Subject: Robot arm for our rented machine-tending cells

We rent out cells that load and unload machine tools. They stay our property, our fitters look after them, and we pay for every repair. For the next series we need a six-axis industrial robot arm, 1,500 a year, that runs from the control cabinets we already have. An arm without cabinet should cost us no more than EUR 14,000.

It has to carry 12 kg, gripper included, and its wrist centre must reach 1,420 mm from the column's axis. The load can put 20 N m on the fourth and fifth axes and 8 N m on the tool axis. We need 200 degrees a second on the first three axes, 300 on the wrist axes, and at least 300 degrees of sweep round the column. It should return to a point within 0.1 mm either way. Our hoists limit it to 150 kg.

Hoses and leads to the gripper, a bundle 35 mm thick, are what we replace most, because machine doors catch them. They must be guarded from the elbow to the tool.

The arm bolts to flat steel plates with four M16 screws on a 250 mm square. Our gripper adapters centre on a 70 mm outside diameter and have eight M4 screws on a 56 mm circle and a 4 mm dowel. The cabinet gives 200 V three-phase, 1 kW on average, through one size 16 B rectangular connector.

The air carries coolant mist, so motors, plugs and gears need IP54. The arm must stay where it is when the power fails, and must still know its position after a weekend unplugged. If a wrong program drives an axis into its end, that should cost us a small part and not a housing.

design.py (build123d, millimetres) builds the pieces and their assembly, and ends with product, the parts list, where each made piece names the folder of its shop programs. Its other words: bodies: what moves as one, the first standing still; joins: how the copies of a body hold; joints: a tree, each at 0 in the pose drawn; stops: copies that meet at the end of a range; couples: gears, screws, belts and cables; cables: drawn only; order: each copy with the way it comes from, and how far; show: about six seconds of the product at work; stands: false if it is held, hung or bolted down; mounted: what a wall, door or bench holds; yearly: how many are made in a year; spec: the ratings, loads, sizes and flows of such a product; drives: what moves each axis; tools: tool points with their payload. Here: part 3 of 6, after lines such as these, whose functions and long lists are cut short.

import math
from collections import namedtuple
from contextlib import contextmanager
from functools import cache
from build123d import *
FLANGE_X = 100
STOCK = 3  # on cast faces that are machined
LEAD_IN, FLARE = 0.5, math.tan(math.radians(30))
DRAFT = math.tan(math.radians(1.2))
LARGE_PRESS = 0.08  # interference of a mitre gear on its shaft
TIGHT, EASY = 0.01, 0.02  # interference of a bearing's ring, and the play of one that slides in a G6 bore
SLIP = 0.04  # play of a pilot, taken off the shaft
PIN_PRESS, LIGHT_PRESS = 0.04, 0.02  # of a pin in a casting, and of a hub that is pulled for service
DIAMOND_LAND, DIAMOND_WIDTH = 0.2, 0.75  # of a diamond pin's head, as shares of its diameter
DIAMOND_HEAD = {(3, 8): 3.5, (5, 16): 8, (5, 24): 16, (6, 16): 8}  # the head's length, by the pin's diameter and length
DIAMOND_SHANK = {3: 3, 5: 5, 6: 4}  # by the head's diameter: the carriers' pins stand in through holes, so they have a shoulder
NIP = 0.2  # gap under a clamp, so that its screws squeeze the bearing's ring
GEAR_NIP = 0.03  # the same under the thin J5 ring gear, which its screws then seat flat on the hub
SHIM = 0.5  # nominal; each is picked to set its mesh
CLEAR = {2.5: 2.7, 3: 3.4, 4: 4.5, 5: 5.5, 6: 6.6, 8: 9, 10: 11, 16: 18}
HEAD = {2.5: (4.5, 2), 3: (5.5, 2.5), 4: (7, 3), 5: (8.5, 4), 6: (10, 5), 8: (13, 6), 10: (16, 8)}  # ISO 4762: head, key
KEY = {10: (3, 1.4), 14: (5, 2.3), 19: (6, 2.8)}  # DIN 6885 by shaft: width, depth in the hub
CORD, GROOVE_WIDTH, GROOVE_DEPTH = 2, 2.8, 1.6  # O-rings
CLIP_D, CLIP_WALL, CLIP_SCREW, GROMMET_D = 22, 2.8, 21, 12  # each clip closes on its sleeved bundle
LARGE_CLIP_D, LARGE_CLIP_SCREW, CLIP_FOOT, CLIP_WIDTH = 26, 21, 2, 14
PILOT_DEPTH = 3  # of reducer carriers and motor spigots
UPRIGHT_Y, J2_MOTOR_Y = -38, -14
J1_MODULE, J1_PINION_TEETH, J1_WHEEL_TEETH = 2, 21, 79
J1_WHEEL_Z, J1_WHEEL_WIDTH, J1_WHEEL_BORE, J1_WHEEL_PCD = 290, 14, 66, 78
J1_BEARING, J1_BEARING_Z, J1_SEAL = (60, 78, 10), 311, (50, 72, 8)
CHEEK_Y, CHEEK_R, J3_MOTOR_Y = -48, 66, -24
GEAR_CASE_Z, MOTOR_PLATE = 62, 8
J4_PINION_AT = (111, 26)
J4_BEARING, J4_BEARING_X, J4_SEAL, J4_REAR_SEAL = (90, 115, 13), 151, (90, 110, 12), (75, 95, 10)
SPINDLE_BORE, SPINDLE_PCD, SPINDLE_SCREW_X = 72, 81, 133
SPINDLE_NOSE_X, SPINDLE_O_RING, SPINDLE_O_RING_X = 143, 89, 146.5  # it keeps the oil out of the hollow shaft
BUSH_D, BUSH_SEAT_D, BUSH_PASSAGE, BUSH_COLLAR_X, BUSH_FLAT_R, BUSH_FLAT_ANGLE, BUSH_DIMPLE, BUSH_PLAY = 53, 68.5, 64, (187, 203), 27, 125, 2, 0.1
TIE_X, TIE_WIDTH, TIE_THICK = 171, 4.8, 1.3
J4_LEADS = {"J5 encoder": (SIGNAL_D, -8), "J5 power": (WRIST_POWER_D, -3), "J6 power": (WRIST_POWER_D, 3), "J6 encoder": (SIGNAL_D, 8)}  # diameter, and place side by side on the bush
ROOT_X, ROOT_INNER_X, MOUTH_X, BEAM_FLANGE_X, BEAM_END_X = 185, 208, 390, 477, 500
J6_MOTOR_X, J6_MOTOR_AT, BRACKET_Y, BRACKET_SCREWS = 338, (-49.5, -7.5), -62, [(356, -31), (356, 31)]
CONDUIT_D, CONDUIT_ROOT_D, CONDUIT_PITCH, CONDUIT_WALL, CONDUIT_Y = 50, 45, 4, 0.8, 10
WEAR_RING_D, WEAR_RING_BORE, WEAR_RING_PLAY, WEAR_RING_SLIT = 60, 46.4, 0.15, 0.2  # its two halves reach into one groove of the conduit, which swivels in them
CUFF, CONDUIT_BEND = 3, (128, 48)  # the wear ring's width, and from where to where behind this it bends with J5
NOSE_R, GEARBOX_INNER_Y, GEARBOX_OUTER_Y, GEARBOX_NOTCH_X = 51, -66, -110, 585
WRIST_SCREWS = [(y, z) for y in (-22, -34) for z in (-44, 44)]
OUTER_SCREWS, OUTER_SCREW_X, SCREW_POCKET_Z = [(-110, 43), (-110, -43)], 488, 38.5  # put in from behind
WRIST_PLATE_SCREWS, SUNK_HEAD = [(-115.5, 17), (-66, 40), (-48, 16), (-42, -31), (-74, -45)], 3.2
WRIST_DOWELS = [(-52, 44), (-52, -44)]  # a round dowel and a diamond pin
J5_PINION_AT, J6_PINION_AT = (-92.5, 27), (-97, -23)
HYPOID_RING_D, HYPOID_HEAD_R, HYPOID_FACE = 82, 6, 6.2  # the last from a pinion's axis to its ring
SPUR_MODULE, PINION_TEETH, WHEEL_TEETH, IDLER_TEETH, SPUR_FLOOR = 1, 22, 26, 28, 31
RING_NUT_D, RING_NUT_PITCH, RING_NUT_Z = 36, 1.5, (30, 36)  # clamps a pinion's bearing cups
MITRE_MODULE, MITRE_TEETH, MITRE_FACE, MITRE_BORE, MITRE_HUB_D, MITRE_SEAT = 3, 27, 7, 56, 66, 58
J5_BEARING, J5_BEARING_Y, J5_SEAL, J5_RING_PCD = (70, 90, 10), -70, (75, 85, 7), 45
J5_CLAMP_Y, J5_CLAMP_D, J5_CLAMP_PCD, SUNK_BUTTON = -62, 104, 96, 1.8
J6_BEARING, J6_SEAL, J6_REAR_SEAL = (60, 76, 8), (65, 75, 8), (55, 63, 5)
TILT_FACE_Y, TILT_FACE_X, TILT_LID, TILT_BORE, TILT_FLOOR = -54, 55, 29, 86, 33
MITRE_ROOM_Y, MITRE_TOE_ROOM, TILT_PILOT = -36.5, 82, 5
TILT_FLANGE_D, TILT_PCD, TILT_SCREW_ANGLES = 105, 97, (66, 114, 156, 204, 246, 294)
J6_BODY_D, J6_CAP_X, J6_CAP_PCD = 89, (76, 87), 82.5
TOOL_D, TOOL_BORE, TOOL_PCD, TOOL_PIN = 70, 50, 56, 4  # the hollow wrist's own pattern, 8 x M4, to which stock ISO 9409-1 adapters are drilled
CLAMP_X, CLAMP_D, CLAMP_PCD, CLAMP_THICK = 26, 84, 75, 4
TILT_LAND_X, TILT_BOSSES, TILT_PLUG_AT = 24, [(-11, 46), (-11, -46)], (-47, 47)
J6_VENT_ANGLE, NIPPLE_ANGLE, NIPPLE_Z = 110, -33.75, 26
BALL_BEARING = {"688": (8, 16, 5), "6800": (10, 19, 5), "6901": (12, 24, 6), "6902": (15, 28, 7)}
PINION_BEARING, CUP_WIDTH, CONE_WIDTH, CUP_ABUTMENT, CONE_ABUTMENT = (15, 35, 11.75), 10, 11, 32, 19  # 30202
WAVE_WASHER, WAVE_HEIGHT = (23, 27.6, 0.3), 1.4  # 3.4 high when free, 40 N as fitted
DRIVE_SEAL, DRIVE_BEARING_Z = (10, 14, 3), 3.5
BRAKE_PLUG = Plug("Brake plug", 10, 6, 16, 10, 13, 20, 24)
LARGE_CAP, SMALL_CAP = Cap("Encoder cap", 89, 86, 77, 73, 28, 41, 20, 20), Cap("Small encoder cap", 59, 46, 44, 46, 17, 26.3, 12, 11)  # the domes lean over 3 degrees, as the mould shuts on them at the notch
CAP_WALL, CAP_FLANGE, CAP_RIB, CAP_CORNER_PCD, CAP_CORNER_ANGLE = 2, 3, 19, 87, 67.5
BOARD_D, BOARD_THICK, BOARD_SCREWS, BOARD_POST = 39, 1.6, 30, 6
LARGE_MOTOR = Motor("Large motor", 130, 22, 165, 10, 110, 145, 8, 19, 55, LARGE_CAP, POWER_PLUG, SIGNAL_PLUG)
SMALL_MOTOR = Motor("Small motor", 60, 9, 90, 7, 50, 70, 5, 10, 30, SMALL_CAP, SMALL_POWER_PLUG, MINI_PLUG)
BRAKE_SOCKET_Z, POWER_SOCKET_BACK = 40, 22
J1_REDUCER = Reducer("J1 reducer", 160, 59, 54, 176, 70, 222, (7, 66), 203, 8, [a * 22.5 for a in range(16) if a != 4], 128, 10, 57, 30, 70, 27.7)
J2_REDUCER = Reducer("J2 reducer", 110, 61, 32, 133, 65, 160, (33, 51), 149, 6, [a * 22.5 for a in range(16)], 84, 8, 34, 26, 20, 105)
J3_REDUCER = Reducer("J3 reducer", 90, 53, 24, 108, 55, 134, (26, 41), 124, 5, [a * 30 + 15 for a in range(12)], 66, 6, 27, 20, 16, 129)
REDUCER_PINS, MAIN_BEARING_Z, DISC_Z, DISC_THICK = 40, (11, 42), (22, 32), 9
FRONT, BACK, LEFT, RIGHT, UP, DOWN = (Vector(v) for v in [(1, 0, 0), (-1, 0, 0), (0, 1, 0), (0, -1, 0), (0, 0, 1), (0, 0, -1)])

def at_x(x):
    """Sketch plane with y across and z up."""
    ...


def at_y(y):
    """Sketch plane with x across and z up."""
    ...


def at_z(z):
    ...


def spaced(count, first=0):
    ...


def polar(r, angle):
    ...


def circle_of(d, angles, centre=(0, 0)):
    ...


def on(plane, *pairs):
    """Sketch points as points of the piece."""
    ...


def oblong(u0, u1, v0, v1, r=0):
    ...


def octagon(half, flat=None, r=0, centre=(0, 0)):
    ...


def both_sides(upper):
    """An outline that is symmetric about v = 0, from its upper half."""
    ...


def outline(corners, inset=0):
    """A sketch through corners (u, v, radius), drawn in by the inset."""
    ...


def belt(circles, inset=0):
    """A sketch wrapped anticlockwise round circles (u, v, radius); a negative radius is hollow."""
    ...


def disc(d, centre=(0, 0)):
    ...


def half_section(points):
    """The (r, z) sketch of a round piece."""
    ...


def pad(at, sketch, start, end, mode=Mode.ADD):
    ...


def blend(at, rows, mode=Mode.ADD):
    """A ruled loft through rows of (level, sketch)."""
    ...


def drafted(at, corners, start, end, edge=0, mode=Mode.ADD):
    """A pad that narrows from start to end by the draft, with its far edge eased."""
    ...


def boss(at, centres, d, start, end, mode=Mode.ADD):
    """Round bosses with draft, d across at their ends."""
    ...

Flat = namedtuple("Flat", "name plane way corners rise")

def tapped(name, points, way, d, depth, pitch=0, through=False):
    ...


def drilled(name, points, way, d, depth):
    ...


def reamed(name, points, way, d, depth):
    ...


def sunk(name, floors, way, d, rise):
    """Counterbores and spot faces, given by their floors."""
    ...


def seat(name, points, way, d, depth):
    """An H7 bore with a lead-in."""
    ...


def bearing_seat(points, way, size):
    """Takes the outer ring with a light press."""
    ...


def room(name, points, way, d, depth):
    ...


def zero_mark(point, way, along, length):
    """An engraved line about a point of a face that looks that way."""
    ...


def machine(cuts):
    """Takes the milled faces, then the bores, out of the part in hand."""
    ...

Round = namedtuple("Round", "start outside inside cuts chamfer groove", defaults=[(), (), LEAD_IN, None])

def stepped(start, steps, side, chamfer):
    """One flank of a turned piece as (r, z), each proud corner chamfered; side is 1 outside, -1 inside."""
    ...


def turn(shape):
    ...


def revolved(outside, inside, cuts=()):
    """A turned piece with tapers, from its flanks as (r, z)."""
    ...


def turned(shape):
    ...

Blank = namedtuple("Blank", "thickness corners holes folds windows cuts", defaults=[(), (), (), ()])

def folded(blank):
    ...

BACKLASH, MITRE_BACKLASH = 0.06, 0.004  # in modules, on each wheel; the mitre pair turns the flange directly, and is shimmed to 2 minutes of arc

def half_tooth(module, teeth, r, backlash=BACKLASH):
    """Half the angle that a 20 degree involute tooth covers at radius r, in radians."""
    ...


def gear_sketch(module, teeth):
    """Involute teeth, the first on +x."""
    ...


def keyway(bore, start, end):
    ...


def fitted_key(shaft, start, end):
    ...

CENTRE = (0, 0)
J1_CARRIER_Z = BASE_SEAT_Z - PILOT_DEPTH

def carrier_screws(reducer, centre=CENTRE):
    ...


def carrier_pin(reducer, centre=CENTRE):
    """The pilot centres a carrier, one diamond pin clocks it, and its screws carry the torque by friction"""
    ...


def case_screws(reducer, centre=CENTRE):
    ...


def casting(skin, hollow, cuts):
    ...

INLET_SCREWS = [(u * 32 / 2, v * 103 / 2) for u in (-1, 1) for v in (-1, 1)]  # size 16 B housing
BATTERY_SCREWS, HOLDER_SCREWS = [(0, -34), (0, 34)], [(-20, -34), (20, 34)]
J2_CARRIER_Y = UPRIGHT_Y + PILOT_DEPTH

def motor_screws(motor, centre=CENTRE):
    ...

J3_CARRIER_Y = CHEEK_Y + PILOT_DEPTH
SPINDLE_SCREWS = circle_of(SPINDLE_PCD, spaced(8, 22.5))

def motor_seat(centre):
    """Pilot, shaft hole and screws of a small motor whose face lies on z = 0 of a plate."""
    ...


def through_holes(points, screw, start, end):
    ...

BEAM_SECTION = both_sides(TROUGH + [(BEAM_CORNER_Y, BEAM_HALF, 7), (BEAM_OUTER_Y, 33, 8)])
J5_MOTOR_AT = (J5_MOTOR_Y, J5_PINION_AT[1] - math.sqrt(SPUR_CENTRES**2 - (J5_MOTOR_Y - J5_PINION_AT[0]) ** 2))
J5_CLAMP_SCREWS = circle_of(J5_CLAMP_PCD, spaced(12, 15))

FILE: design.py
WRIST_MOTOR_PLATE = Blank(MOTOR_PLATE, BEAM_SECTION, cuts=[
    *motor_seat(J5_MOTOR_AT),
    drilled("screw holes", on(at_z(0), *WRIST_SCREWS, *OUTER_SCREWS), DOWN, CLEAR[5], MOTOR_PLATE),
    sunk("counterbores", on(at_z(SUNK_HEAD), *WRIST_PLATE_SCREWS), DOWN, 6, SUNK_HEAD),
    drilled("plate screw holes", on(at_z(SUNK_HEAD), *WRIST_PLATE_SCREWS), DOWN, CLEAR[3], MOTOR_PLATE - SUNK_HEAD),
    seat("seal seat", on(at_z(0), J6_MOTOR_AT), DOWN, DRIVE_SEAL[1], DRIVE_BEARING_Z + 1),
    reamed("dowel holes", on(at_z(0), *WRIST_DOWELS), DOWN, 5, MOTOR_PLATE),
    bearing_seat(on(at_z(MOTOR_PLATE), J6_MOTOR_AT), UP, (*BALL_BEARING["6800"][:2], MOTOR_PLATE - DRIVE_BEARING_Z))])


def make_wrist_motor_plate():
    return folded(WRIST_MOTOR_PLATE)


TILT_SCREWS = circle_of(TILT_PCD, TILT_SCREW_ANGLES)
TILT_SCREW_Y = -41
J6_HOUSING_SCREWS = circle_of(TILT_PCD, (0, 45, 90, 128, 232, 270, 315))
J6_CAP_SCREWS = circle_of(J6_CAP_PCD, spaced(8, 22.5))
CLAMP_SCREWS = circle_of(CLAMP_PCD, (-90, -54, -18, 18, 54, 90))
CLAMP_SEAT = both_sides([(42.5, 17.6, 42), (17.6, 42.5, 42), (0.5 - TILT_LID, 42.5, 11.5)])
TILT_LAND_SCREWS = circle_of(TILT_PCD, (-22.5, 22.5, 67.5))  # with the bosses' screws, they blank the holes for a tool's cable bracket
TILT_CUTS = [
    Flat("hub face", at_y(TILT_FACE_Y), RIGHT, oblong(-90, 95, -90, 90), 5),
    seat("hub pilot", on(at_y(TILT_FACE_Y), CENTRE), RIGHT, TILT_BORE, MITRE_ROOM_Y - TILT_FACE_Y),
    room("gear room", on(at_y(MITRE_ROOM_Y), CENTRE), RIGHT, MITRE_TOE_ROOM, -MITRE_ROOM_Y - TILT_FLOOR),
    drilled("hub screw holes", on(at_y(TILT_FACE_Y), *TILT_SCREWS), RIGHT, CLEAR[4], 14),
    sunk("hub screw pockets", on(at_y(TILT_SCREW_Y), *TILT_SCREWS), LEFT, 7.5, 13),
    Flat("J6 face", at_x(TILT_FACE_X), FRONT, oblong(-95, 95, -95, 95), 5),
    seat("J6 housing pilot", on(at_x(TILT_FACE_X), CENTRE), FRONT, TILT_BORE, TILT_FACE_X - TILT_FLOOR),
    seat("seal seat", on(at_x(TILT_FLOOR), CENTRE), FRONT, *J6_REAR_SEAL[1:]),
    room("passage", on(at_x(TILT_FLOOR - J6_REAR_SEAL[2]), CENTRE), FRONT, TOOL_BORE + 1, 6),
    tapped("J6 housing screws", on(at_x(TILT_FACE_X), *J6_HOUSING_SCREWS), FRONT, 4, 9.5),
    tapped("blanking screw", on(at_x(TILT_FACE_X), TILT_PLUG_AT), FRONT, 4, 9.5),
    Flat("clamp ring face", at_x(CLAMP_X), BACK, CLAMP_SEAT, 40),
    tapped("blanking screws", on(at_x(TILT_LAND_X), *TILT_BOSSES, *TILT_LAND_SCREWS), BACK, 4, 9.5),
    tapped("clamp ring screws", on(at_x(TILT_FLOOR), *CLAMP_SCREWS), FRONT, 4, TILT_FLOOR - CLAMP_X, through=True),
]


@cache
def tilt_skin():
    end, side = TILT_FACE_X + STOCK, TILT_FACE_Y - STOCK
    cheek = both_sides([(end - 1, 52, 0), (-24, 50.5, 20), (-53, 22, 20)])
    with BuildPart() as skin:
        crown = both_sides([(end - 9, 41, 0), (-19, 41, 20), (-42, 18, 20)])
        blend(at_y, [(side, outline(cheek)), (-40, outline(cheek)), (-34, outline(cheek, 3.5)), (-TILT_LID, outline(crown))])
        drafted(at_x, both_sides([(55.5, 23, 14), (24, 55, 14), (side + 0.5, 55, 2)]), end, 49, edge=1)
        drafted(at_x, both_sides([(53.5, 22.5, 14), (23, 53.5, 14), (-40, 53.5, 2)]), 50, TILT_LID, edge=2)
        boss(at_x, [CENTRE], CLAMP_D + 1, TILT_LID + 1, CLAMP_X - 2)
        drafted(at_x, both_sides([(52.7, 22.2, 14), (22.6, 52.7, 14), (10, 52.7, 3)]), TILT_LID + 3, TILT_LAND_X)
        boss(at_x, TILT_BOSSES, 13, TILT_LID + 3, TILT_LAND_X)
        for z in (-40, 36):  # gussets from the ring to the cheek
            pad(at_z, outline([(TILT_LID + 1, -33, 0), (TILT_LID + 1, -25.5, 0), (18, -25.5, 20), (-12, -30, 0), (-12, -33, 0)]), z, z + 4)
    return skin.part


@cache
def tilt_room():
    with BuildPart() as hollow:
        pad(at_y, disc(MITRE_TOE_ROOM - 4), TILT_FACE_Y - STOCK, -TILT_FLOOR - STOCK)
        pad(at_x, disc(TILT_BORE - 2 * STOCK), TILT_FACE_X + STOCK, TILT_FLOOR + STOCK)
        pad(at_x, disc(TOOL_BORE - 5), TILT_FACE_X, CLAMP_X - 2)
    return hollow.part


def make_tilt_housing():
    return casting(tilt_skin(), tilt_room(), TILT_CUTS)


# Round wrist pieces are measured along their axes from the wrist centre.
J5_RING_Z = J5_BEARING[2] - J5_BEARING_Y
HUB_SEAT_Z, HUB_END = J5_RING_Z - GEAR_NIP, J5_RING_Z + 4
J5_RING_BORE, J5_RING_SCREWS, HUB_OIL_WAYS = 34, circle_of(J5_RING_PCD, spaced(8)), circle_of(J5_RING_PCD, spaced(4, 22.5))
# Both meshes and a wave washer behind the sliding 6902 push the cross shaft toward the cover, where a shim behind the 6901 sets the J6 ring gear.
# The mitre pair is set last, by a shim at each bolted face of the tilt housing
HUB_FACE, HUB_BEARING_Z = SHIM - TILT_FACE_Y, HUB_END - BALL_BEARING["6902"][2]
TILT_HUB = Round(-TILT_FACE_Y - TILT_PILOT, [(TILT_BORE - SLIP, HUB_FACE), (TILT_FLANGE_D, -J5_CLAMP_Y - 0.5), (J5_SEAL[0], -J5_BEARING_Y), (J5_BEARING[0] + TIGHT, HUB_SEAT_Z), (J5_RING_BORE, HUB_END)],
                 [(MITRE_HUB_D + 2, 59), (62, 62), (22, HUB_BEARING_Z - WAVE_HEIGHT), (BALL_BEARING["6902"][1] + EASY, HUB_END)],
                 [tapped("tilt housing screws", on(at_z(HUB_FACE), *TILT_SCREWS), DOWN, 4, 7, through=True),
                  tapped("ring gear screws", on(at_z(HUB_SEAT_Z), *J5_RING_SCREWS), UP, 4, 10),
                  drilled("oil ways", on(at_z(HUB_SEAT_Z), *HUB_OIL_WAYS), UP, CLEAR[4], 19),
                  zero_mark((0, -TILT_FLANGE_D / 2, 4 - TILT_FACE_Y), RIGHT, UP, 5)], groove=(TILT_BORE, -TILT_FACE_Y - TILT_PILOT / 2))
J5_RING_SHIM = Round(0, [(76, SHIM)], [(J5_RING_BORE + 0.3, SHIM)], [through_holes(J5_RING_SCREWS + HUB_OIL_WAYS, 4, 0, SHIM)], 0)  # covers the hub and the bearing's ring, so its thickness leaves the nip alone
J5_BEARING_RING = Round(-J5_CLAMP_Y, [(J5_CLAMP_D, -GEARBOX_INNER_Y - NIP), (J5_BEARING[1] - SLIP, -J5_BEARING_Y)], [(J5_SEAL[1], J5_SEAL[2] - J5_CLAMP_Y), (83, -J5_BEARING_Y)],
                        [sunk("counterbores", on(at_z(SUNK_BUTTON - J5_CLAMP_Y), *J5_CLAMP_SCREWS), DOWN, 6.2, SUNK_BUTTON),
                         drilled("screw holes", on(at_z(SUNK_BUTTON - J5_CLAMP_Y), *J5_CLAMP_SCREWS), DOWN, CLEAR[3], 2.5),
                         zero_mark((0, -J5_CLAMP_D / 2, 2 - J5_CLAMP_Y), RIGHT, UP, 7)], 0.3, (J5_BEARING[1], -J5_BEARING_Y - 2))
CROSS_KEY = (14, 85, 110)  # shaft, from, to
DRIVE_KEY = (10, 18, 28)


def key_seat(shaft, start, end):
    width, depth = KEY[shaft]
    return Flat("keyway", at_x(shaft / 2 + depth - 0.2 - width), FRONT, oblong(-width / 2, width / 2, start, end, width / 2 - 0.01), width)


CROSS_SHAFT = Round(44, [(MITRE_BORE + LARGE_PRESS, MITRE_SEAT), (60, 60.5), (18, HUB_BEARING_Z), (15 + TIGHT, HUB_END - NIP), (CROSS_KEY[0] + LIGHT_PRESS, 112 - NIP), (12 + TIGHT, 118)], cuts=[key_seat(*CROSS_KEY)])
DRIVE_SHAFT = Round(J6_MOTOR_X + SMALL_MOTOR.shaft + 2 - BEAM_END_X, [(DRIVE_KEY[0] - SLIP, SMALL_MOTOR.shaft)], cuts=[key_seat(*DRIVE_KEY)])
RING_NUT = Round(RING_NUT_Z[0], [(RING_NUT_D, RING_NUT_Z[1])], [(29, RING_NUT_Z[1] - 2.5), (CUP_ABUTMENT, RING_NUT_Z[1])],
                 [Flat("spanner slots", at_z(RING_NUT_Z[0] + 2), DOWN, oblong(-24, 24, -2, 2, 1.9), 2.5)], 0.3)
# A pinion's bearings stand back to back. The cone spacer is picked by length to give the preload, so that both nuts are tightened fully.
REAR_CUP_Z, CONE_INSET = RING_NUT_Z[1] + CUP_WIDTH, PINION_BEARING[2] - CONE_WIDTH


def front_cup_z(hypoid):
    return hypoid.shoulder - SHIM - CUP_WIDTH


def cup_spacer(hypoid):
    return Round(REAR_CUP_Z, [(PINION_BEARING[1] - SLIP, front_cup_z(hypoid))], [(29, front_cup_z(hypoid))], chamfer=0.3)


def cone_spacer(hypoid):
    end = front_cup_z(hypoid) + CONE_INSET
    return Round(REAR_CUP_Z - CONE_INSET, [(CONE_ABUTMENT, end)], [(PINION_BEARING[0] + 0.1, end)], chamfer=0.3)


J6_BEARING_END = MITRE_SEAT + J6_BEARING[2]
J6_VENT_WAY = Vector(polar(1, J6_VENT_ANGLE))
J6_VENT_AT = J6_VENT_WAY * (TILT_FLANGE_D / 2 - 4) + UP * (TILT_FACE_X + 4.2)
J6_SCREW_X = 63
J6_HOUSING = Round(TILT_FACE_X - TILT_PILOT, [(TILT_BORE - SLIP, TILT_FACE_X + SHIM), (TILT_FLANGE_D, J6_SCREW_X), (J6_BODY_D, J6_CAP_X[0] - NIP)], [(71, MITRE_SEAT), (J6_BEARING[1] - TIGHT, J6_CAP_X[0] - NIP)],
                   [through_holes(J6_HOUSING_SCREWS, 4, TILT_FACE_X, J6_SCREW_X), tapped("cap screws", on(at_z(J6_CAP_X[0] - NIP), *J6_CAP_SCREWS), UP, 2.5, 6),
                    sunk("vent screw seat", [J6_VENT_AT], J6_VENT_WAY, 10, 4), tapped("vent", [J6_VENT_AT], J6_VENT_WAY, 4, 14, through=True)],
                   groove=(TILT_BORE, TILT_FACE_X - TILT_PILOT / 2))
MITRE_SHIM = Round(0, [(TILT_FLANGE_D - 1, SHIM)], [(TILT_BORE + 1, SHIM)], [through_holes(TILT_SCREWS + J6_HOUSING_SCREWS, 4, 0, SHIM)], 0)  # picked by thickness, in steps of 0.02
J6_CAP = Round(J6_BEARING_END, [(J6_BEARING[1] - SLIP, J6_CAP_X[0]), (J6_BODY_D, J6_CAP_X[1])], [(71, J6_CAP_X[1] - J6_SEAL[2]), (J6_SEAL[1], J6_CAP_X[1])],
               [through_holes(J6_CAP_SCREWS, 2.5, *J6_CAP_X), zero_mark((0, -J6_CAP_PCD / 2, J6_CAP_X[1]), UP, LEFT, 5)], groove=(J6_BEARING[1], J6_CAP_X[0] - 4))
TOOL_DOWEL = circle_of(TOOL_PCD, [157.5])
TOOL_FLANGE = Round(TILT_LID, [(J6_REAR_SEAL[0], 44), (MITRE_BORE + LARGE_PRESS, MITRE_SEAT + NIP), (J6_BEARING[0] + TIGHT, J6_BEARING_END), (J6_SEAL[0], J6_CAP_X[1] + 1), (TOOL_D, FLANGE_X)], [(TOOL_BORE, FLANGE_X)],
                    [tapped("tool screws", on(at_z(FLANGE_X), *circle_of(TOOL_PCD, spaced(8))), UP, 4, 8), reamed("tool dowel", on(at_z(FLANGE_X), *TOOL_DOWEL), UP, TOOL_PIN, 6),
                     zero_mark((0, -TOOL_D / 2, J6_CAP_X[1] + 5), RIGHT, UP, 6)])
CLAMP_RING = Round(CLAMP_X - CLAMP_THICK, [(CLAMP_D, CLAMP_X)], [(CONDUIT_D + 1, CLAMP_X - CUFF), (WEAR_RING_D, CLAMP_X)],
                   [through_holes(CLAMP_SCREWS, 4, CLAMP_X - CLAMP_THICK, CLAMP_X), Flat("flat", at_z(CLAMP_X - CLAMP_THICK - 0.5), UP, oblong(-70, 0.5 - TILT_LID, -60, 60), 5)], 0.3)
GROOVE_X, RIB_SLOPE = CLAMP_X - CUFF / 2, (CONDUIT_D - CONDUIT_ROOT_D) / CONDUIT_PITCH
WEAR_RING_LAND = (WEAR_RING_BORE - CONDUIT_ROOT_D) / RIB_SLOPE - 2 * WEAR_RING_PLAY
WEAR_RING = (stepped(CLAMP_X - CUFF, [(WEAR_RING_D - SLIP, CLAMP_X)], 1, 0.3),
             [(WEAR_RING_BORE / 2 + (abs(x) - WEAR_RING_LAND / 2) * RIB_SLOPE, GROOVE_X + x) for x in (-CUFF / 2, -WEAR_RING_LAND / 2, WEAR_RING_LAND / 2, CUFF / 2)])
WEAR_RING_FLAT = TILT_LID - 0.5 - SLIP  # lies against the housing, and keeps the halves from turning
WEAR_RING_CUTS = [Flat(name, at_z(CLAMP_X - CUFF - 0.3), UP, corners, CUFF + 1) for name, corners in (
    ("flat", oblong(WEAR_RING_FLAT, 60, -45, 45)), ("flat", oblong(-60, -WEAR_RING_FLAT, -45, 45)), ("other half", oblong(-45, 45, -45, WEAR_RING_SLIT / 2)))]


def make_tilt_hub():
    return turned(TILT_HUB)


def make_cross_shaft():
    return turned(CROSS_SHAFT)


def make_drive_shaft():
    return turned(DRIVE_SHAFT)


def make_j5_bearing_ring():
    return turned(J5_BEARING_RING)


def make_j5_ring_shim():
    return turned(J5_RING_SHIM)


def make_mitre_shim():
    return turned(MITRE_SHIM)


def make_ring_nut():
    return turned(RING_NUT)


def make_cup_spacer(hypoid):
    return turned(cup_spacer(hypoid))


def make_cone_spacer(hypoid):
    return turned(cone_spacer(hypoid))


def make_j6_housing():
    return turned(J6_HOUSING)


def make_j6_cap():
    return turned(J6_CAP)


def make_tool_flange():
    return turned(TOOL_FLANGE)


def make_clamp_ring():
    return turned(CLAMP_RING)


def make_wear_ring():
    return revolved(*WEAR_RING, WEAR_RING_CUTS)


# ================================================================ gears, measured from the motor's face
Gear = namedtuple("Gear", "module teeth face blank keyed")


def set_screw_hole(hub_d, bore, z, angles):
    return [tapped("set screw", [Vector(*polar(hub_d / 2, a), z)], Vector(polar(1, a)), 4, (hub_d - bore) / 2 + 1, through=True) for a in angles]


def tip_d(module, teeth):
    return module * (teeth + 2)


J1_PINION = Gear(J1_MODULE, J1_PINION_TEETH, (41, 59), Round(20, [(35, 41), (tip_d(J1_MODULE, J1_PINION_TEETH), 59)], [(19, 59)], set_screw_hole(35, 19, 28, [180]), 0.3), True)
J1_WHEEL = Gear(J1_MODULE, J1_WHEEL_TEETH, (0, J1_WHEEL_WIDTH), Round(0, [(tip_d(J1_MODULE, J1_WHEEL_TEETH), J1_WHEEL_WIDTH)], [(J1_WHEEL_BORE, J1_WHEEL_WIDTH)],
                                                                   [through_holes(circle_of(J1_WHEEL_PCD, spaced(6)), 5, 0, J1_WHEEL_WIDTH)], 0.3), False)
MOTOR_PINION = Gear(SPUR_MODULE, PINION_TEETH, (17, 29), Round(9, [(18, 17), (tip_d(SPUR_MODULE, PINION_TEETH), 29)], [(10, 29)], set_screw_hole(18, 10, 13, [180]), 0.3), True)
WHEEL_END = REAR_CUP_Z - PINION_BEARING[2]
SPUR_WHEEL = Gear(SPUR_MODULE, WHEEL_TEETH, (18, 28), Round(18, [(tip_d(SPUR_MODULE, WHEEL_TEETH), 28), (CONE_ABUTMENT + 1, WHEEL_END)], [(10, WHEEL_END)], chamfer=0.3), True)
IDLER = Gear(SPUR_MODULE, IDLER_TEETH, (17.5, 29), Round(17.5, [(tip_d(SPUR_MODULE, IDLER_TEETH), 29)], [(16 - TIGHT, 27.5), (13, 29)], chamfer=0.3), False)


def hobbed(gear):
    start, end = gear.blank.start, gear.blank.outside[-1][1]
    with BuildPart() as wheel:
        turn(gear.blank._replace(outside=[(d + 1 if d == tip_d(gear.module, gear.teeth) else d, z) for d, z in gear.blank.outside]))
        pad(at_z, gear_sketch(gear.module, gear.teeth), start - 1, end + 1, Mode.INTERSECT)
        if gear.keyed:
            keyway(gear.blank.inside[0][0], start, end)
        machine(gear.blank.cuts)
    return wheel.part


def make_j1_pinion():
    return hobbed(J1_PINION)


def make_j1_wheel():
    return hobbed(J1_WHEEL)


def make_motor_pinion():
    return hobbed(MOTOR_PINION)


def make_spur_wheel():
    return hobbed(SPUR_WHEEL)


def make_idler():
    return hobbed(IDLER)


MITRE_CONE = MITRE_MODULE * MITRE_TEETH / math.sqrt(2)  # from the apex to the heel
MITRE_TOE = 1 - MITRE_FACE / MITRE_CONE
MITRE_ADDENDUM, MITRE_DEDENDUM = 0.8 * MITRE_MODULE, MITRE_MODULE  # stub teeth
MITRE_SCREW_Z = 47.8
MITRE_CUTS = set_screw_hole(MITRE_HUB_D, MITRE_BORE, MITRE_SCREW_Z, [0, 90])


def mitre_point(height, share=1):
    """(r, z) at a height over the pitch cone, and at a share of the way from apex to heel."""
    return share * (MITRE_CONE + height) / math.sqrt(2), share * (MITRE_CONE - height) / math.sqrt(2)


def mitre_gap(share, steps=6):
    """The tooth gap on +x, as points on a plane square to the pitch cone."""
    teeth = MITRE_TEETH * math.sqrt(2)
    points = []
    for side in (-1, 1):
        for k in range(steps + 1)[::side]:
            r = MITRE_CONE - MITRE_DEDENDUM + k * (MITRE_ADDENDUM + MITRE_DEDENDUM + 0.6) / steps
            angle = math.pi / teeth - half_tooth(MITRE_MODULE, teeth, r, MITRE_BACKLASH)
            x, z = mitre_point(r * math.cos(angle) - MITRE_CONE, share)
            points.append((x, side * share * r * math.sin(angle), z))
    return points


MITRE_FRONT, MITRE_SHOULDER = mitre_point(-MITRE_DEDENDUM - 2, MITRE_TOE), mitre_point(-MITRE_DEDENDUM - 4)
MITRE_OUTSIDE = [mitre_point(MITRE_ADDENDUM, MITRE_TOE), mitre_point(MITRE_ADDENDUM), MITRE_SHOULDER,
                 (MITRE_HUB_D / 2, MITRE_SHOULDER[1]), (MITRE_HUB_D / 2, MITRE_SEAT - LEAD_IN), (MITRE_HUB_D / 2 - LEAD_IN, MITRE_SEAT)]
MITRE_INSIDE = [MITRE_FRONT, *stepped(MITRE_FRONT[1], [(MITRE_BORE, MITRE_SEAT)], -1, LEAD_IN)]


def make_mitre_gear():
    def gap(share):
        points = mitre_gap(share)
        return Wire([Edge.make_spline([Vector(p) for p in points[:7]]), Edge.make_line(*points[6:8]),
                     Edge.make_spline([Vector(p) for p in points[7:]]), Edge.make_line(points[-1], points[0])])
    with BuildPart() as gear:
        revolve(half_section(MITRE_OUTSIDE + MITRE_INSIDE[::-1]), Axis.Z)
        with PolarLocations(0, MITRE_TEETH):
            add(Solid.make_loft([gap(MITRE_TOE - 0.03), gap(1.03)], ruled=True), mode=Mode.SUBTRACT)
        machine(MITRE_CUTS)
    return gear.part


# ================================================================ encoders
def cap_screws(cap):
    return circle_of(2 * cap.screw_r, spaced(4, 45)) + circle_of(CAP_CORNER_PCD, spaced(4, CAP_CORNER_ANGLE)) * (cap is LARGE_CAP)


def cap_dome(cap, inset):
    """The tapered octagon, with a flute over each screw."""
    blend(at_z, [(0, outline(octagon(cap.body / 2, r=5), inset)), (cap.height - inset, outline(octagon(cap.top / 2, r=5), inset))])
    fillet(edges().group_by(Axis.Z)[-1], 3 - inset)
    if cap.waist < cap.body:
        for first, floor, half in ((45, cap.waist / 2, 4.5), (CAP_CORNER_ANGLE, CAP_CORNER_PCD / 2 - 3.3, 3.3)):
            flute = oblong(floor, cap.flange, -half, half, 3)
            for angle in spaced(4, first):
                blend(at_z, [(z, Rot(0, 0, angle) * outline(flute, -inset - z * DRAFT)) for z in (0, cap.height)], Mode.SUBTRACT)


@cache
def cap_skin(cap):
    with BuildPart() as skin:
        cap_dome(cap, 0)
        drafted(at_z, octagon(cap.flange / 2, r=6), 0, CAP_FLANGE)
        for angle in spaced(4, 45) * (cap is LARGE_CAP):  # a rib on each side of the deep flutes
            for v in (-6.4, 6.4):
                rib = oblong(cap.top / 2, cap.flange / 2 - 0.3, v - 1.3, v + 1.3)
                blend(at_z, [(z, Rot(0, 0, angle) * outline(rib, z * DRAFT)) for z in (1, CAP_RIB)])
    return skin.part


@cache
def cap_room(cap):
    with BuildPart() as hollow:
        cap_dome(cap, CAP_WALL)
        drafted(at_z, oblong(0, cap.flange, -cap.notch / 2 - 0.6, cap.notch / 2 + 0.6), 0, cap.notch_height + 0.2)
        boss(at_z, cap_screws(cap), CLEAR[3], 0, CAP_FLANGE)
    return hollow.part

def encoder_cap(cap):
    with BuildPart() as shell:
        add(cap_skin(cap))
        add(cap_room(cap), mode=Mode.SUBTRACT)
    return shell.part


def make_encoder_cap():
    return encoder_cap(LARGE_CAP)


def make_small_encoder_cap():
    return encoder_cap(SMALL_CAP)


BOARD_HOLES = circle_of(BOARD_SCREWS, (90, 270))


def make_encoder_board():
    with BuildPart() as board:
        with BuildSketch():
            Circle(BOARD_D / 2)
            with Locations(*BOARD_HOLES):
                Circle(CLEAR[2.5] / 2, mode=Mode.SUBTRACT)
        extrude(amount=BOARD_THICK)
    return board.part


# ================================================================ servo motors
def journal(motor):
    """Bore, outside and width of the rotor's bearings."""
    return {19: (25, 47, 12), 14: (17, 35, 10), 10: (12, 24, 6)}[motor.shaft_d]


def motor_seal(motor):
    """The lip seal in the pilot, which keeps the gears' oil from winding and brake."""
    return journal(motor)[0], journal(motor)[0] + 7, PILOT_DEPTH


def motor_sockets(motor):
    """Each socket's plug and height over the flange: power, encoder and, where it is separate, brake."""
    sockets = [(motor.power, motor.length - POWER_SOCKET_BACK), (motor.signal, motor.length + motor.plate + motor.cap.notch_height / 2)]
    return sockets + [(BRAKE_PLUG, BRAKE_SOCKET_Z)] * (motor is LARGE_MOTOR)


def plate_screws(motor):
    return circle_of(motor.size - 4, spaced(4, 22.5)) * (motor is LARGE_MOTOR)


def stator_d(motor):
    return round(0.88 * motor.size)


def ring_groove(bore, z, way):
    pad(at_z, disc(bore + 2 * GROOVE_WIDTH) - disc(bore), z, z + way * GROOVE_DEPTH, Mode.SUBTRACT)


def socket(motor, plug, z, root):
    pad(at_x, disc(plug.thread, (0, z)), motor.size / 2 - 1, motor.size / 2 + plug.grip)
    pad(at_x, disc(plug.thread / 2, (0, z)), root, motor.size / 2 + 1, Mode.SUBTRACT)


def make_motor_frame(motor):
    half, (bore, outside, width) = motor.size / 2, journal(motor)
    with BuildPart() as frame:
        pad(at_z, outline(octagon(half, 0.84 * half, 2)), 0, motor.flange)
        seams = [round(motor.length * share) for share in (0.27, 0.6, 0.76)]
        pad(at_z, outline(octagon(half, r=3), 0.4), motor.flange, motor.length)
        for start, end in zip([motor.flange] + [z + 0.6 for z in seams], seams + [motor.length]):
            pad(at_z, outline(octagon(half, r=3)), start, end)
        turn(Round(-PILOT_DEPTH, [(motor.pilot - SLIP, 1)]))
        for d, start in ((stator_d(motor), width + 1), (outside, 1), (bore + 0.1, -PILOT_DEPTH)):
            pad(at_z, disc(d), start, motor.length, Mode.SUBTRACT)
        pad(at_z, disc(motor_seal(motor)[1]), -PILOT_DEPTH, 0, Mode.SUBTRACT)
        ring_groove(motor.pilot + 1, 0, 1)
        for plug, z in motor_sockets(motor)[::2]:
            socket(motor, plug, z, 0)
        machine([through_holes(motor_screws(motor), motor.screw, 0, motor.flange), *frame_taps(motor)])
    return frame.part


def frame_taps(motor):
    return [tapped("end plate screws", on(at_z(motor.length), *plate_screws(motor)), UP, 4, 10)]


def end_plate_taps(motor):
    top = motor.length + motor.plate
    return [tapped("cap screws", on(at_z(top), *cap_screws(motor.cap)), UP, 3, motor.plate, through=True),
            tapped("board screws", on(at_z(top + BOARD_POST), *BOARD_HOLES), UP, 2.5, 6)]


def make_motor_end_plate(motor):
    (_, outside, width), cap, top = journal(motor), motor.cap, motor.length + motor.plate
    with BuildPart() as plate:
        drafted(at_z, octagon(motor.size / 2, r=3), motor.length, top, edge=1 if motor is LARGE_MOTOR else 0)
        turn(Round(top - 2 - width - 2, [(outside + 8, motor.length - 2), (stator_d(motor), motor.length + 1)]))
        boss(at_z, BOARD_HOLES, 5, top, top + BOARD_POST)
        pad(at_z, outline(oblong(cap.body / 2 - CAP_WALL, motor.size / 2, -cap.notch / 2, cap.notch / 2)), top - 1, top + cap.notch_height)
        socket(motor, *motor_sockets(motor)[1], cap.body / 2 - CAP_WALL)
        pad(at_z, disc(outside), motor.length - 20, top - 2, Mode.SUBTRACT)
        pad(at_z, disc(9), motor.length, top, Mode.SUBTRACT)
        machine([sunk("screw pockets", on(at_z(top - 4), *plate_screws(motor)), UP, 7.5, 4), through_holes(plate_screws(motor), 4, motor.length, top), *end_plate_taps(motor)])
    return plate.part


def motor_stations(motor):
    """Ends of the stack and of the brake, and the rotor's diameter."""
    return *(round(motor.length * share) for share in (0.2, 0.6, 0.74, 0.92)), round(0.48 * motor.size)


def make_motor_stator(motor):
    front, back, _, _, rotor = motor_stations(motor)
    overhang, d = round(0.08 * motor.length), stator_d(motor)
    with BuildPart() as stator:
        turn(Round(front - overhang, [(d - 8, front), (d, back), (d - 8, back + overhang)], [(rotor + 6, front), (rotor + 1, back), (rotor + 6, back + overhang)], chamfer=0))
        with Locations((0, 0, (front + back) / 2)), PolarLocations(rotor / 2, 12):
            Box(5, 2, back - front, mode=Mode.SUBTRACT)
    return stator.part


def make_motor_brake(motor):
    _, _, start, end, _ = motor_stations(motor)
    bore = journal(motor)[0] + 4
    return turned(Round(start, [(round(0.76 * motor.size), end - 3), (stator_d(motor), end)], [(bore, start + 3), (round(0.66 * motor.size), start + 6.2), (bore, end)], chamfer=0))


def make_motor_rotor(motor):
    front, back, brake, _, d = motor_stations(motor)
    bore, _, width = journal(motor)
    top = motor.length + motor.plate
    with BuildPart() as rotor:
        turn(Round(-motor.shaft, [(motor.shaft_d - SLIP / 2, -PILOT_DEPTH - 1), (bore, width + 1), (bore + 3, front), (d, back), (bore + 3, brake + 3.1),
                                  (round(0.66 * motor.size) - 2, brake + 6.1), (bore + 3, top - 2 - width), (bore, top - 2.5), (8, top)], chamfer=0))
        chamfer(rotor.edges().sort_by(Axis.Z)[0], LEAD_IN)
        fitted_key(motor.shaft_d, 2 - motor.shaft, -round(0.35 * motor.shaft))
        machine(rotor_taps(motor))
    return rotor.part


def rotor_taps(motor):
    return [tapped("shaft end", on(at_z(-motor.shaft), CENTRE), DOWN, motor.screw - 2, 16)] * (motor is not SMALL_MOTOR)


def make_unit_bearing(bore, outside, width):
    wall, middle = (outside - bore) / 7, (outside + bore) / 4
    with BuildPart() as bearing:
        turn(Round(0, [(outside, width)], [(outside - 2 * wall, width)], chamfer=0))
        turn(Round(0.05, [(bore + 2 * wall, width - 0.05)], [(bore + 0.06, width - 0.05)], chamfer=0))
        revolve(half_section([(r, z) for r, z, _ in octagon(1.1 * wall, centre=(middle, width / 2))]), Axis.Z)
    return bearing.part


def make_plug(plug):
    """A keyed elbow plug: the nut stands on z = 0 and the lead leaves along +x."""
    with BuildPart() as elbow:
        turn(Round(0, [(plug.nut_d, plug.nut / 2), (plug.nut_d - 2, plug.nut), (plug.body_d, plug.height + plug.body_d / 2)], chamfer=plug.body_d / 8))
        with Locations((0, 0, plug.nut / 4)), PolarLocations(plug.nut_d / 2, 12):
            Box(plug.nut_d / 20, plug.nut_d / 10, plug.nut / 2, mode=Mode.SUBTRACT)
        rows = [(0, 0.85), (0.7 * plug.outlet, 0.85), (0.8 * plug.outlet, 0.7), (plug.outlet, 0.7)]
        blend(at_x, [(x, disc(share * plug.body_d, (0, plug.height))) for x, share in rows])
        pad(at_z, disc(plug.thread), 0, plug.grip + 0.5, Mode.SUBTRACT)
    return elbow.part


# ================================================================ cycloidal reducers; the discs are drawn centred
def make_reducer_case(reducer):
    d, (near, far) = reducer.carrier_d, reducer.flange
    outside = [(reducer.case_d, near)] * (near > 7) + [(reducer.flange_d, far), (reducer.case_d - SLIP, reducer.case_end)]
    first, second = MAIN_BEARING_Z
    with BuildPart() as case:
        turn(Round(7, outside, [(d + 0.1, first), (d + 12, first + 10), (d + 8, second), (d + 12, second + 10), (d + 8, reducer.case_end)]))
        with Locations((0, 0, DISC_Z[0])), PolarLocations(d / 2 + 4, REDUCER_PINS):
            Cylinder(2, DISC_Z[1] + DISC_THICK - DISC_Z[0], align=(Align.CENTER, Align.CENTER, Align.MIN))
        ring_groove(reducer.case_d + 1, far, -1)
        machine([through_holes(case_screws(reducer), reducer.case_screw, near, far), *CASE_CUTS[reducer.name]])
    return case.part


J1_CASE_SCREW_Z = 16
NIPPLE_WAY = Vector(polar(1, NIPPLE_ANGLE))
NIPPLE_AT = NIPPLE_WAY * J2_REDUCER.case_d / 2 + UP * NIPPLE_Z
CASE_CUTS = {
    "J1 reducer": [sunk("screw pockets", on(at_z(J1_CASE_SCREW_Z), *case_screws(J1_REDUCER)), DOWN, 14, 9), zero_mark((J1_REDUCER.flange_d / 2, 0, 18), FRONT, UP, 16)],
    "J2 reducer": [tapped("grease inlet", [NIPPLE_AT], NIPPLE_WAY, 6, 8, through=True), zero_mark((J2_REDUCER.case_d / 2, 0, 14), FRONT, UP, 12)],
    "J3 reducer": [zero_mark((0, J3_REDUCER.case_d / -2, 14), RIGHT, UP, 12)],
}
CRANK_D, CRANK_START = 12, 14


def carrier_taps(reducer):
    return [tapped("carrier screws", on(at_z(0), *carrier_screws(reducer)), DOWN, reducer.carrier_screw, 17.5, through=True)]


def carrier_ring(reducer):
    """Bore of the O-ring in the carrier's face; that of J1 lies on the cable pipe's flange."""
    return reducer.bore + 4 if reducer is J1_REDUCER else reducer.carrier_d - 9


def make_reducer_carrier(reducer):
    with BuildPart() as carrier:
        turn(Round(0, [(reducer.carrier_d - SLIP, DISC_Z[0])], [(reducer.bore, DISC_Z[0])]))
        turn(Round(DISC_Z[1] + DISC_THICK, [(reducer.carrier_d - SLIP, reducer.length)], [(reducer.bore, reducer.length)]))
        with Locations((0, 0, DISC_Z[1])), PolarLocations(reducer.crank_r, 3, 60):
            Cylinder(reducer.post_d / 2, 22)
        ring_groove(carrier_ring(reducer), 0, 1)
        machine([room("crank bores", on(at_z(reducer.length), *circle_of(2 * reducer.crank_r, spaced(3))), UP, CRANK_D, reducer.length - CRANK_START), *carrier_taps(reducer)])
        if reducer is J1_REDUCER:
            machine([seat("input bearing", on(at_z(reducer.length), CENTRE), UP, *J1_BEARING[1:])])
        else:
            machine([reamed("pin hole", on(at_z(0), carrier_pin(reducer)), DOWN, 6, 9)])
    return carrier.part


def make_reducer_bearing(reducer):
    r = reducer.carrier_d / 2
    with BuildPart() as bearing:
        revolve(half_section([(r, 0), (r + 1.5, 0), (r + 1.5, 3), (r + 4.5, 4), (r + 4.5, 0), (r + 6, 0), (r + 6, 10), (r + 4.5, 10), (r + 4.5, 7), (r + 1.5, 6), (r + 1.5, 10), (r, 10)]), Axis.Z)
    return bearing.part


def make_reducer_disc(reducer):
    lobes = REDUCER_PINS - 1
    rim = [Vector(polar(reducer.carrier_d / 2 + 1 + 0.9 * (-1) ** k, a)) for k, a in enumerate(spaced(2 * lobes))]
    with BuildPart() as cycloid:
        pad(at_z, Face(Wire(Edge.make_spline(rim, periodic=True))), 0, DISC_THICK)
        Hole(reducer.bore / 2 + 1)
        for d, first in ((CRANK_D + 6, 0), (reducer.post_d + 3, 60)):
            with PolarLocations(reducer.crank_r, 3, first):
                Hole(d / 2)
    return cycloid.part


def make_reducer_crank(reducer):
    planet = 2 * reducer.crank_r - reducer.sun_d - 0.6
    return turned(Round(CRANK_START, [(CRANK_D, DISC_Z[0] + 0.1), (CRANK_D + 6, DISC_Z[1] + DISC_THICK - 0.1), (CRANK_D, reducer.length + 3), (planet, reducer.length + 9)], chamfer=0))


J1_WHEEL_SEAT = J1_WHEEL_Z - J1_CARRIER_Z
J1_INPUT_END = J1_BEARING_Z + J1_BEARING[2] - J1_CARRIER_Z
J1_INPUT = Round(J1_REDUCER.length - J1_BEARING[2] + 0.5,
                 [(J1_BEARING[0], J1_REDUCER.length), (65, J1_REDUCER.length + 2), (J1_REDUCER.sun_d, J1_WHEEL_SEAT - 7), (90, J1_WHEEL_SEAT),
                  (J1_WHEEL_BORE - SLIP, J1_BEARING_Z - J1_CARRIER_Z), (J1_BEARING[0] + TIGHT, J1_INPUT_END)], [(J1_REDUCER.bore, J1_INPUT_END)],
                 [tapped("wheel screws", on(at_z(J1_WHEEL_SEAT), *circle_of(J1_WHEEL_PCD, spaced(6))), UP, 5, 7, through=True)])
J2_INPUT_AT, J3_INPUT_AT = (J2_CARRIER_Y - J2_MOTOR_Y, 62), (J3_CARRIER_Y - J3_MOTOR_Y, 54)  # the motor's face, the screw's seat


def make_reducer_input(reducer, motor, face, screw_seat):
    tip, end, screw = face + motor.shaft, reducer.length + 9, motor.screw - 2
    with BuildPart() as gear:
        turn(Round(face + 8, [(reducer.bore - 2, tip + 4), (reducer.sun_d, end)], [(motor.shaft_d, tip), (CLEAR[screw], screw_seat), (HEAD[screw][0] + 1, end)]))
        keyway(motor.shaft_d, face + 8, tip)
    return gear.part


# ================================================================ hypoid sets; teeth not drawn
J4_LIP_X, J5_RING_FACE, J6_RING_FACE = J4_BEARING_X - SHIM, -J5_PINION_AT[0] - HYPOID_FACE, -J6_PINION_AT[0] + HYPOID_FACE
J4_REAR_SEAL_X = J4_PINION_AT[0] + HYPOID_FACE + J4_REAR_SEAL[2]
J4_RING_GEAR = Round(J4_PINION_AT[0] + HYPOID_FACE, [(124, 132), (100, J4_LIP_X)],
                     [(J4_REAR_SEAL[1], J4_REAR_SEAL_X), (J4_BEARING[0], SPINDLE_SCREW_X), (SPINDLE_BORE, SPINDLE_NOSE_X), (J4_BEARING[0] + SLIP, J4_LIP_X)],
                     [through_holes(SPINDLE_SCREWS, 5, SPINDLE_SCREW_X, SPINDLE_NOSE_X)], 0.8)
J5_RING_GEAR = Round(J5_RING_Z + SHIM, [(HYPOID_RING_D, J5_RING_FACE)], [(J5_RING_BORE + SLIP, HUB_END), (62, J5_RING_FACE)],
                     [through_holes(J5_RING_SCREWS + HUB_OIL_WAYS, 4, J5_RING_Z, HUB_END)], 0.2)
HYPOID_THREAD = (10.5, SPUR_WHEEL.face[0] + 1)
PULLER_HOLES = [tapped("puller holes", on(at_z(110), *circle_of(40, (90, 270))), UP, 4, 5, through=True)]
# Bore and outside of the shims behind the pinions' cups, the ring of J4, and the cross shaft's end bearing
SHIMS = {"Pinion shim": (CUP_ABUTMENT, PINION_BEARING[1]), "J4 ring shim": (J4_BEARING[0], 98), "J6 ring shim": (20, BALL_BEARING["6901"][1])}


def make_j4_ring_gear():
    with BuildPart() as gear:
        turn(J4_RING_GEAR)
        pad(at_z, disc(SPINDLE_O_RING + 2 * CORD), SPINDLE_O_RING_X - GROOVE_WIDTH / 2, SPINDLE_O_RING_X + GROOVE_WIDTH / 2, Mode.SUBTRACT)
        machine(J4_RING_GEAR.cuts)
    return gear.part


def make_j6_ring_gear():
    with BuildPart() as gear:
        turn(Round(J6_RING_FACE, [(HYPOID_RING_D, 110)], [(57, 105), (20, 110)]))
        turn(Round(HUB_END, [(20, HUB_END + 2), (26, 110), (15.5, 112)], [(CROSS_KEY[0], 112)], chamfer=0.3))
        keyway(CROSS_KEY[0], HUB_END, 112)
        machine(PULLER_HOLES)
    return gear.part


def make_hypoid_pinion(hypoid):
    with BuildPart() as pinion:
        turn(Round(HYPOID_THREAD[0], [(10, HYPOID_THREAD[1]), (10 - SLIP / 2, WHEEL_END + 0.5), (PINION_BEARING[0] + TIGHT, front_cup_z(hypoid) + PINION_BEARING[2]),
                                      (CONE_ABUTMENT, hypoid.neck), (2 * HYPOID_HEAD_R - 0.5, hypoid.head)], chamfer=0.3))
        with Locations((0, 0, hypoid.head)):
            Cone(HYPOID_HEAD_R, 0.8 * HYPOID_HEAD_R, hypoid.tip - hypoid.head, align=(Align.CENTER, Align.CENTER, Align.MIN))
        fitted_key(10, 20, 32)
    return pinion.part


# ================================================================ standard parts and fittings
def hexagon(across):
    return outline([(*p, 0) for p in circle_of(across / math.cos(math.pi / 6), spaced(6))])


def make_screw(d, length):
    head, key = HEAD[d]
    tip = min(0.12 * d, 0.6)
    with BuildPart() as screw:
        revolve(half_section([(0, -length), (d / 2 - tip, -length), (d / 2, tip - length), (d / 2, 0), (head / 2, 0), (head / 2, 0.9 * d), (0.45 * head, d), (0, d)]), Axis.Z)
        pad(at_z, hexagon(key), 0.45 * d, d, Mode.SUBTRACT)
    return screw.part


def make_button_screw():
    """ISO 7380 M3x10."""
    with BuildPart() as screw:
        revolve(half_section([(0, -10), (1.15, -10), (1.5, -9.64), (1.5, 0), (2.85, 0), (2.85, 0.25), (2.6, 0.66), (1.95, 1.25), (1.25, 1.65), (0, 1.65)]), Axis.Z)
        pad(at_z, hexagon(2), 0.6, 1.65, Mode.SUBTRACT)
    return screw.part


def make_clip(d, screw):
    """The bundle runs along y, and the screw stands at +x."""
    with BuildPart() as clip:
        pad(at_y, disc(d + 2 * CLIP_WALL - 0.2, (0, d / 2 + CLIP_WALL)), -CLIP_WIDTH / 2, CLIP_WIDTH / 2)
        pad(at_z, outline([(0, -6, 0), (screw + 6, -6, 5), (screw + 6, 6, 5), (0, 6, 0)]), 0, CLIP_FOOT)
        pad(at_y, disc(d, (0, d / 2 + CLIP_WALL)), -CLIP_WIDTH / 2, CLIP_WIDTH / 2, Mode.SUBTRACT)
        machine([through_holes([(screw, 0)], 4 if d == LARGE_CLIP_D else 5, 0, CLIP_FOOT)])
    return clip.part


def make_cable_tie():
    """Closed round the bush and the four leads, which lie at +x."""
    bundle = [(0, 0, BUSH_D / 2)] + [(math.sqrt(((BUSH_D + d) / 2) ** 2 - aside**2), aside, d / 2) for d, aside in J4_LEADS.values()]
    with BuildPart() as tie:
        pad(at_z, belt(bundle, -TIE_THICK) - belt(bundle), -TIE_WIDTH / 2, TIE_WIDTH / 2)
        pad(at_x, outline(oblong(-4, 4, -4, 4, 1)), -BUSH_D / 2 - 0.3, -BUSH_D / 2 - 5.5)
    return tie.part


FUSE = (8, 8, 3)


def make_battery_fuse():
    with BuildPart() as fuse:
        Box(*FUSE, align=(Align.CENTER, Align.CENTER, Align.MAX))
    return fuse.part


def make_grommet(wall):
    return turned(Round(-1, [(GROMMET_D + 1.5, 0), (GROMMET_D, wall), (GROMMET_D + 1.5, wall + 1)], [(GROMMET_D - 2, wall + 1)], chamfer=0))


def make_coupling():
    with BuildPart() as coupling:
        turn(Round(-15, [(20, -1), (19, 1), (20, 15)], [(SMALL_MOTOR.shaft_d - SLIP / 2, 0), (DRIVE_KEY[0] - SLIP, 15)]))
        keyway(DRIVE_KEY[0], -15, 0)
    return coupling.part


IDLER_SPACERS = (MOTOR_PLATE + 0.5, IDLER.blank.start), (IDLER.blank.inside[0][1], SPUR_FLOOR)


def make_spacer(start, end):
    return turned(Round(0, [(10, end - start)], [(8.1, end - start)], chamfer=0))


def make_dust_cap():
    return turned(Round(12, [(21 + LARGE_PRESS, 15.5)]))


def make_set_screw(d, length):
    with BuildPart() as screw:
        turn(Round(-length, [(d, 0)], chamfer=0.4))
        pad(at_z, hexagon(d / 2), -2, 0, Mode.SUBTRACT)
    return screw.part


def make_nut(d, across, height):
    with BuildPart() as nut:
        pad(at_z, hexagon(across), 0, height)
        Hole(d / 2)
    return nut.part


def make_dowel(d, length):
    return turned(Round(0, [(d, length)], chamfer=d / 10))


def make_diamond_pin(d, length):
    """The shank is pressed in. The head bears on two lands at +y and -y, and lets its hole lie 0.1 off along x."""
    land, relief, shank = DIAMOND_LAND * d / 2, DIAMOND_WIDTH * d / 2, length - DIAMOND_HEAD[d, length]
    with BuildPart() as pin:
        turn(Round(0, [(DIAMOND_SHANK[d] + TIGHT, shank), (d - SLIP, length)], chamfer=d / 10))
        pad(at_z, disc(2 * d) - outline(both_sides([(relief, 0, 0), (land, d / 2, 0), (-land, d / 2, 0), (-relief, 0, 0)])), shank, length, Mode.SUBTRACT)
    return pin.part


def make_key(shaft, start, end):
    slot = key_seat(shaft, start, end)
    with BuildPart() as key:
        extrude(slot.plane * outline(slot.corners, -TIGHT), slot.rise, FRONT)
    return key.part


def ball_row(bore, outside, width, play=0, mode=Mode.ADD):
    """The balls of a deep-groove bearing as one ring"""
    if (bore, outside, width) in (*BALL_BEARING.values(), J1_BEARING):
        with Locations((0, 0, width / 2)):
            Torus((bore + outside) / 4, 0.14 * (outside - bore) + play, mode=mode)


def make_inner_ring(bore, outside, width):
    with BuildPart() as ring:
        turn(Round(0, [(bore + 0.32 * (outside - bore), width)], [(bore, width)], chamfer=0))
        ball_row(bore, outside, width, EASY, Mode.SUBTRACT)
    return ring.part


def make_outer_ring(bore, outside, width):
    with BuildPart() as ring:
        turn(Round(0, [(outside, width)], [(bore + 0.32 * (outside - bore) + 0.1, width)], chamfer=0.3))
        for start in (0, width - 0.5):
            pad(at_z, disc(outside - 0.32 * (outside - bore)), start, start + 0.5, Mode.SUBTRACT)
        ball_row(bore, outside, width)
    return ring.part


def make_shaft_seal(shaft, outside, width):
    """The air side lies on z = 0."""
    section = [(0.9, 0), (1, 0.1), (1, 0.9), (0.9, 1), (0.7, 1), (0.7, 0.3), (0.35, 0.3), (0.35, 0.9), (0.2, 0.9), (0, 0.72), (0, 0.62), (0.12, 0.3), (0.12, 0)]
    with BuildPart() as seal:
        revolve(half_section([(shaft / 2 + a * (outside - shaft) / 2, b * width) for a, b in section]), Axis.Z)
    return seal.part


def make_o_ring(bore, cord=CORD):
    with BuildPart() as ring:
        Torus((bore + cord) / 2, cord / 2)
    return ring.part


def make_wave_washer():
    *diameters, thickness = WAVE_WASHER
    wave = (WAVE_HEIGHT - thickness) / 2
    rims = [Edge.make_spline([(*polar(d / 2, a), wave + polar(wave, 3 * a)[0]) for a in spaced(36)], periodic=True) for d in diameters]
    with BuildPart() as washer:
        extrude(Face.make_surface_from_curves(*rims), thickness, UP)
    return washer.part


CUP_RACE = (13.6, 15.9)  # radii at its back and its front


def make_cup():
    """The outer ring of a taper roller bearing, with its back on z = 0."""
    r = PINION_BEARING[1] / 2
    with BuildPart() as cup:
        revolve(half_section([(CUP_RACE[0], 0), (r - 0.5, 0), (r, 0.5), (r, CUP_WIDTH), (CUP_RACE[1], CUP_WIDTH)]), Axis.Z)
    return cup.part


def make_cone():
    """The inner ring with its rollers."""
    bore, _, width = PINION_BEARING
    rollers = [(CUP_RACE[0] + (CUP_RACE[1] - CUP_RACE[0]) * z / CUP_WIDTH - 0.05, z) for z in (1.5, 9.5)]
    with BuildPart() as cone:
        revolve(half_section([(bore / 2, CONE_INSET), (10.1, CONE_INSET), (10.1, 1.5), *rollers, (12.4, 10.3), (12.4, width), (bore / 2, width)]), Axis.Z)
    return cone.part


def make_washer(bore, outside, thickness):
    return turned(Round(0, [(outside, thickness)], [(bore, thickness)], chamfer=0))


def make_shim(name):
    bore, outside = SHIMS[name]
    return make_washer(bore + 0.15, outside - 0.1, SHIM)


def make_grease_nipple():
    with BuildPart() as nipple:
        turn(Round(-5, [(6, 1), (4.5, 7.5), (6.5, 10.5)], [(1.5, 10.5)]))
        pad(at_z, hexagon(7) - disc(1.5), 0, 3)
    return nipple.part


def make_oil_plug():
    with BuildPart() as plug:
        turn(Round(-8, [(10, 0), (14, 3)]))
        pad(at_z, hexagon(5), -2, 3, Mode.SUBTRACT)
    return plug.part


def make_sight_glass():
    with BuildPart() as glass:
        turn(Round(-8, [(16, 0), (27, 5)]))
        pad(at_z, disc(21), 4, 5, Mode.SUBTRACT)
        with Locations((0, 0, 4)), PolarLocations(7.5, 4, 45):
            Hole(2, 1.5)
    return glass.part


def make_inlet():
    """Heavy rectangular connector, size 16 B, with its two levers and 24 contact holes."""
    with BuildPart() as inlet:
        pad(at_z, outline(oblong(-22, 22, -57, 57, 4)), 0, 5)
        pad(at_z, outline(oblong(-20, 20, -46, 46, 4)), 5, 28)
        pad(at_z, outline(oblong(-17, 17, -42, 42, 2)), -6, 0)
        pad(at_z, outline(oblong(-17, 17, -43, 43, 2)), 20, 28, Mode.SUBTRACT)
        with Locations((0, 0, 20)), GridLocations(9, 9, 3, 8):
            Box(3, 3, 10, mode=Mode.SUBTRACT)
        for side in (1, -1):
            lever = outline([(side * 16, 8, 3), (side * 28, 8, 3), (side * 45, 30, 2), (side * 45, 36, 2), (side * 20, 34, 3)])
            for x in (-23, 20):
                pad(at_x, lever, x, x + 3)
            pad(at_x, disc(5, (side * 41, 32)), -21, 21)
        machine([through_holes(INLET_SCREWS, 4, 0, 5)])
    return inlet.part


CELL_D, CELL_LENGTH, CELLS = 26.2, 50, [(u, v) for u in (-13.8, 13.8) for v in (-13.8, 13.8)]  # IEC R14
HOLDER_DEPTH, CELL_TOP, BATTERY_CAP_Z = 40, 13, 16  # the cells stand 10 out of their pockets, to be gripped


def make_battery_holder():
    with BuildPart() as holder:
        pad(at_z, outline(oblong(-29, 29, -29, 29, 12)), -HOLDER_DEPTH, 0)
        pad(at_z, outline(oblong(-31, 31, -39, 39, 6)), 0, 3)
        machine([room("cells", on(at_z(3), *CELLS), UP, CELL_D + 0.4, HOLDER_DEPTH), through_holes(BATTERY_SCREWS + HOLDER_SCREWS, 4, 0, 3)])
    return holder.part


def make_battery_cap():
    with BuildPart() as cap:
        drafted(at_z, oblong(-31, 31, -39, 39, 6), 3, BATTERY_CAP_Z, edge=1.5)
        pad(at_z, outline(oblong(-28, 28, -28, 28, 13)), 3, CELL_TOP, Mode.SUBTRACT)
        machine([through_holes(BATTERY_SCREWS, 4, 3, BATTERY_CAP_Z), room("head rooms", on(at_z(3), *HOLDER_SCREWS), DOWN, 7.5, 4.5)])
    return cap.part
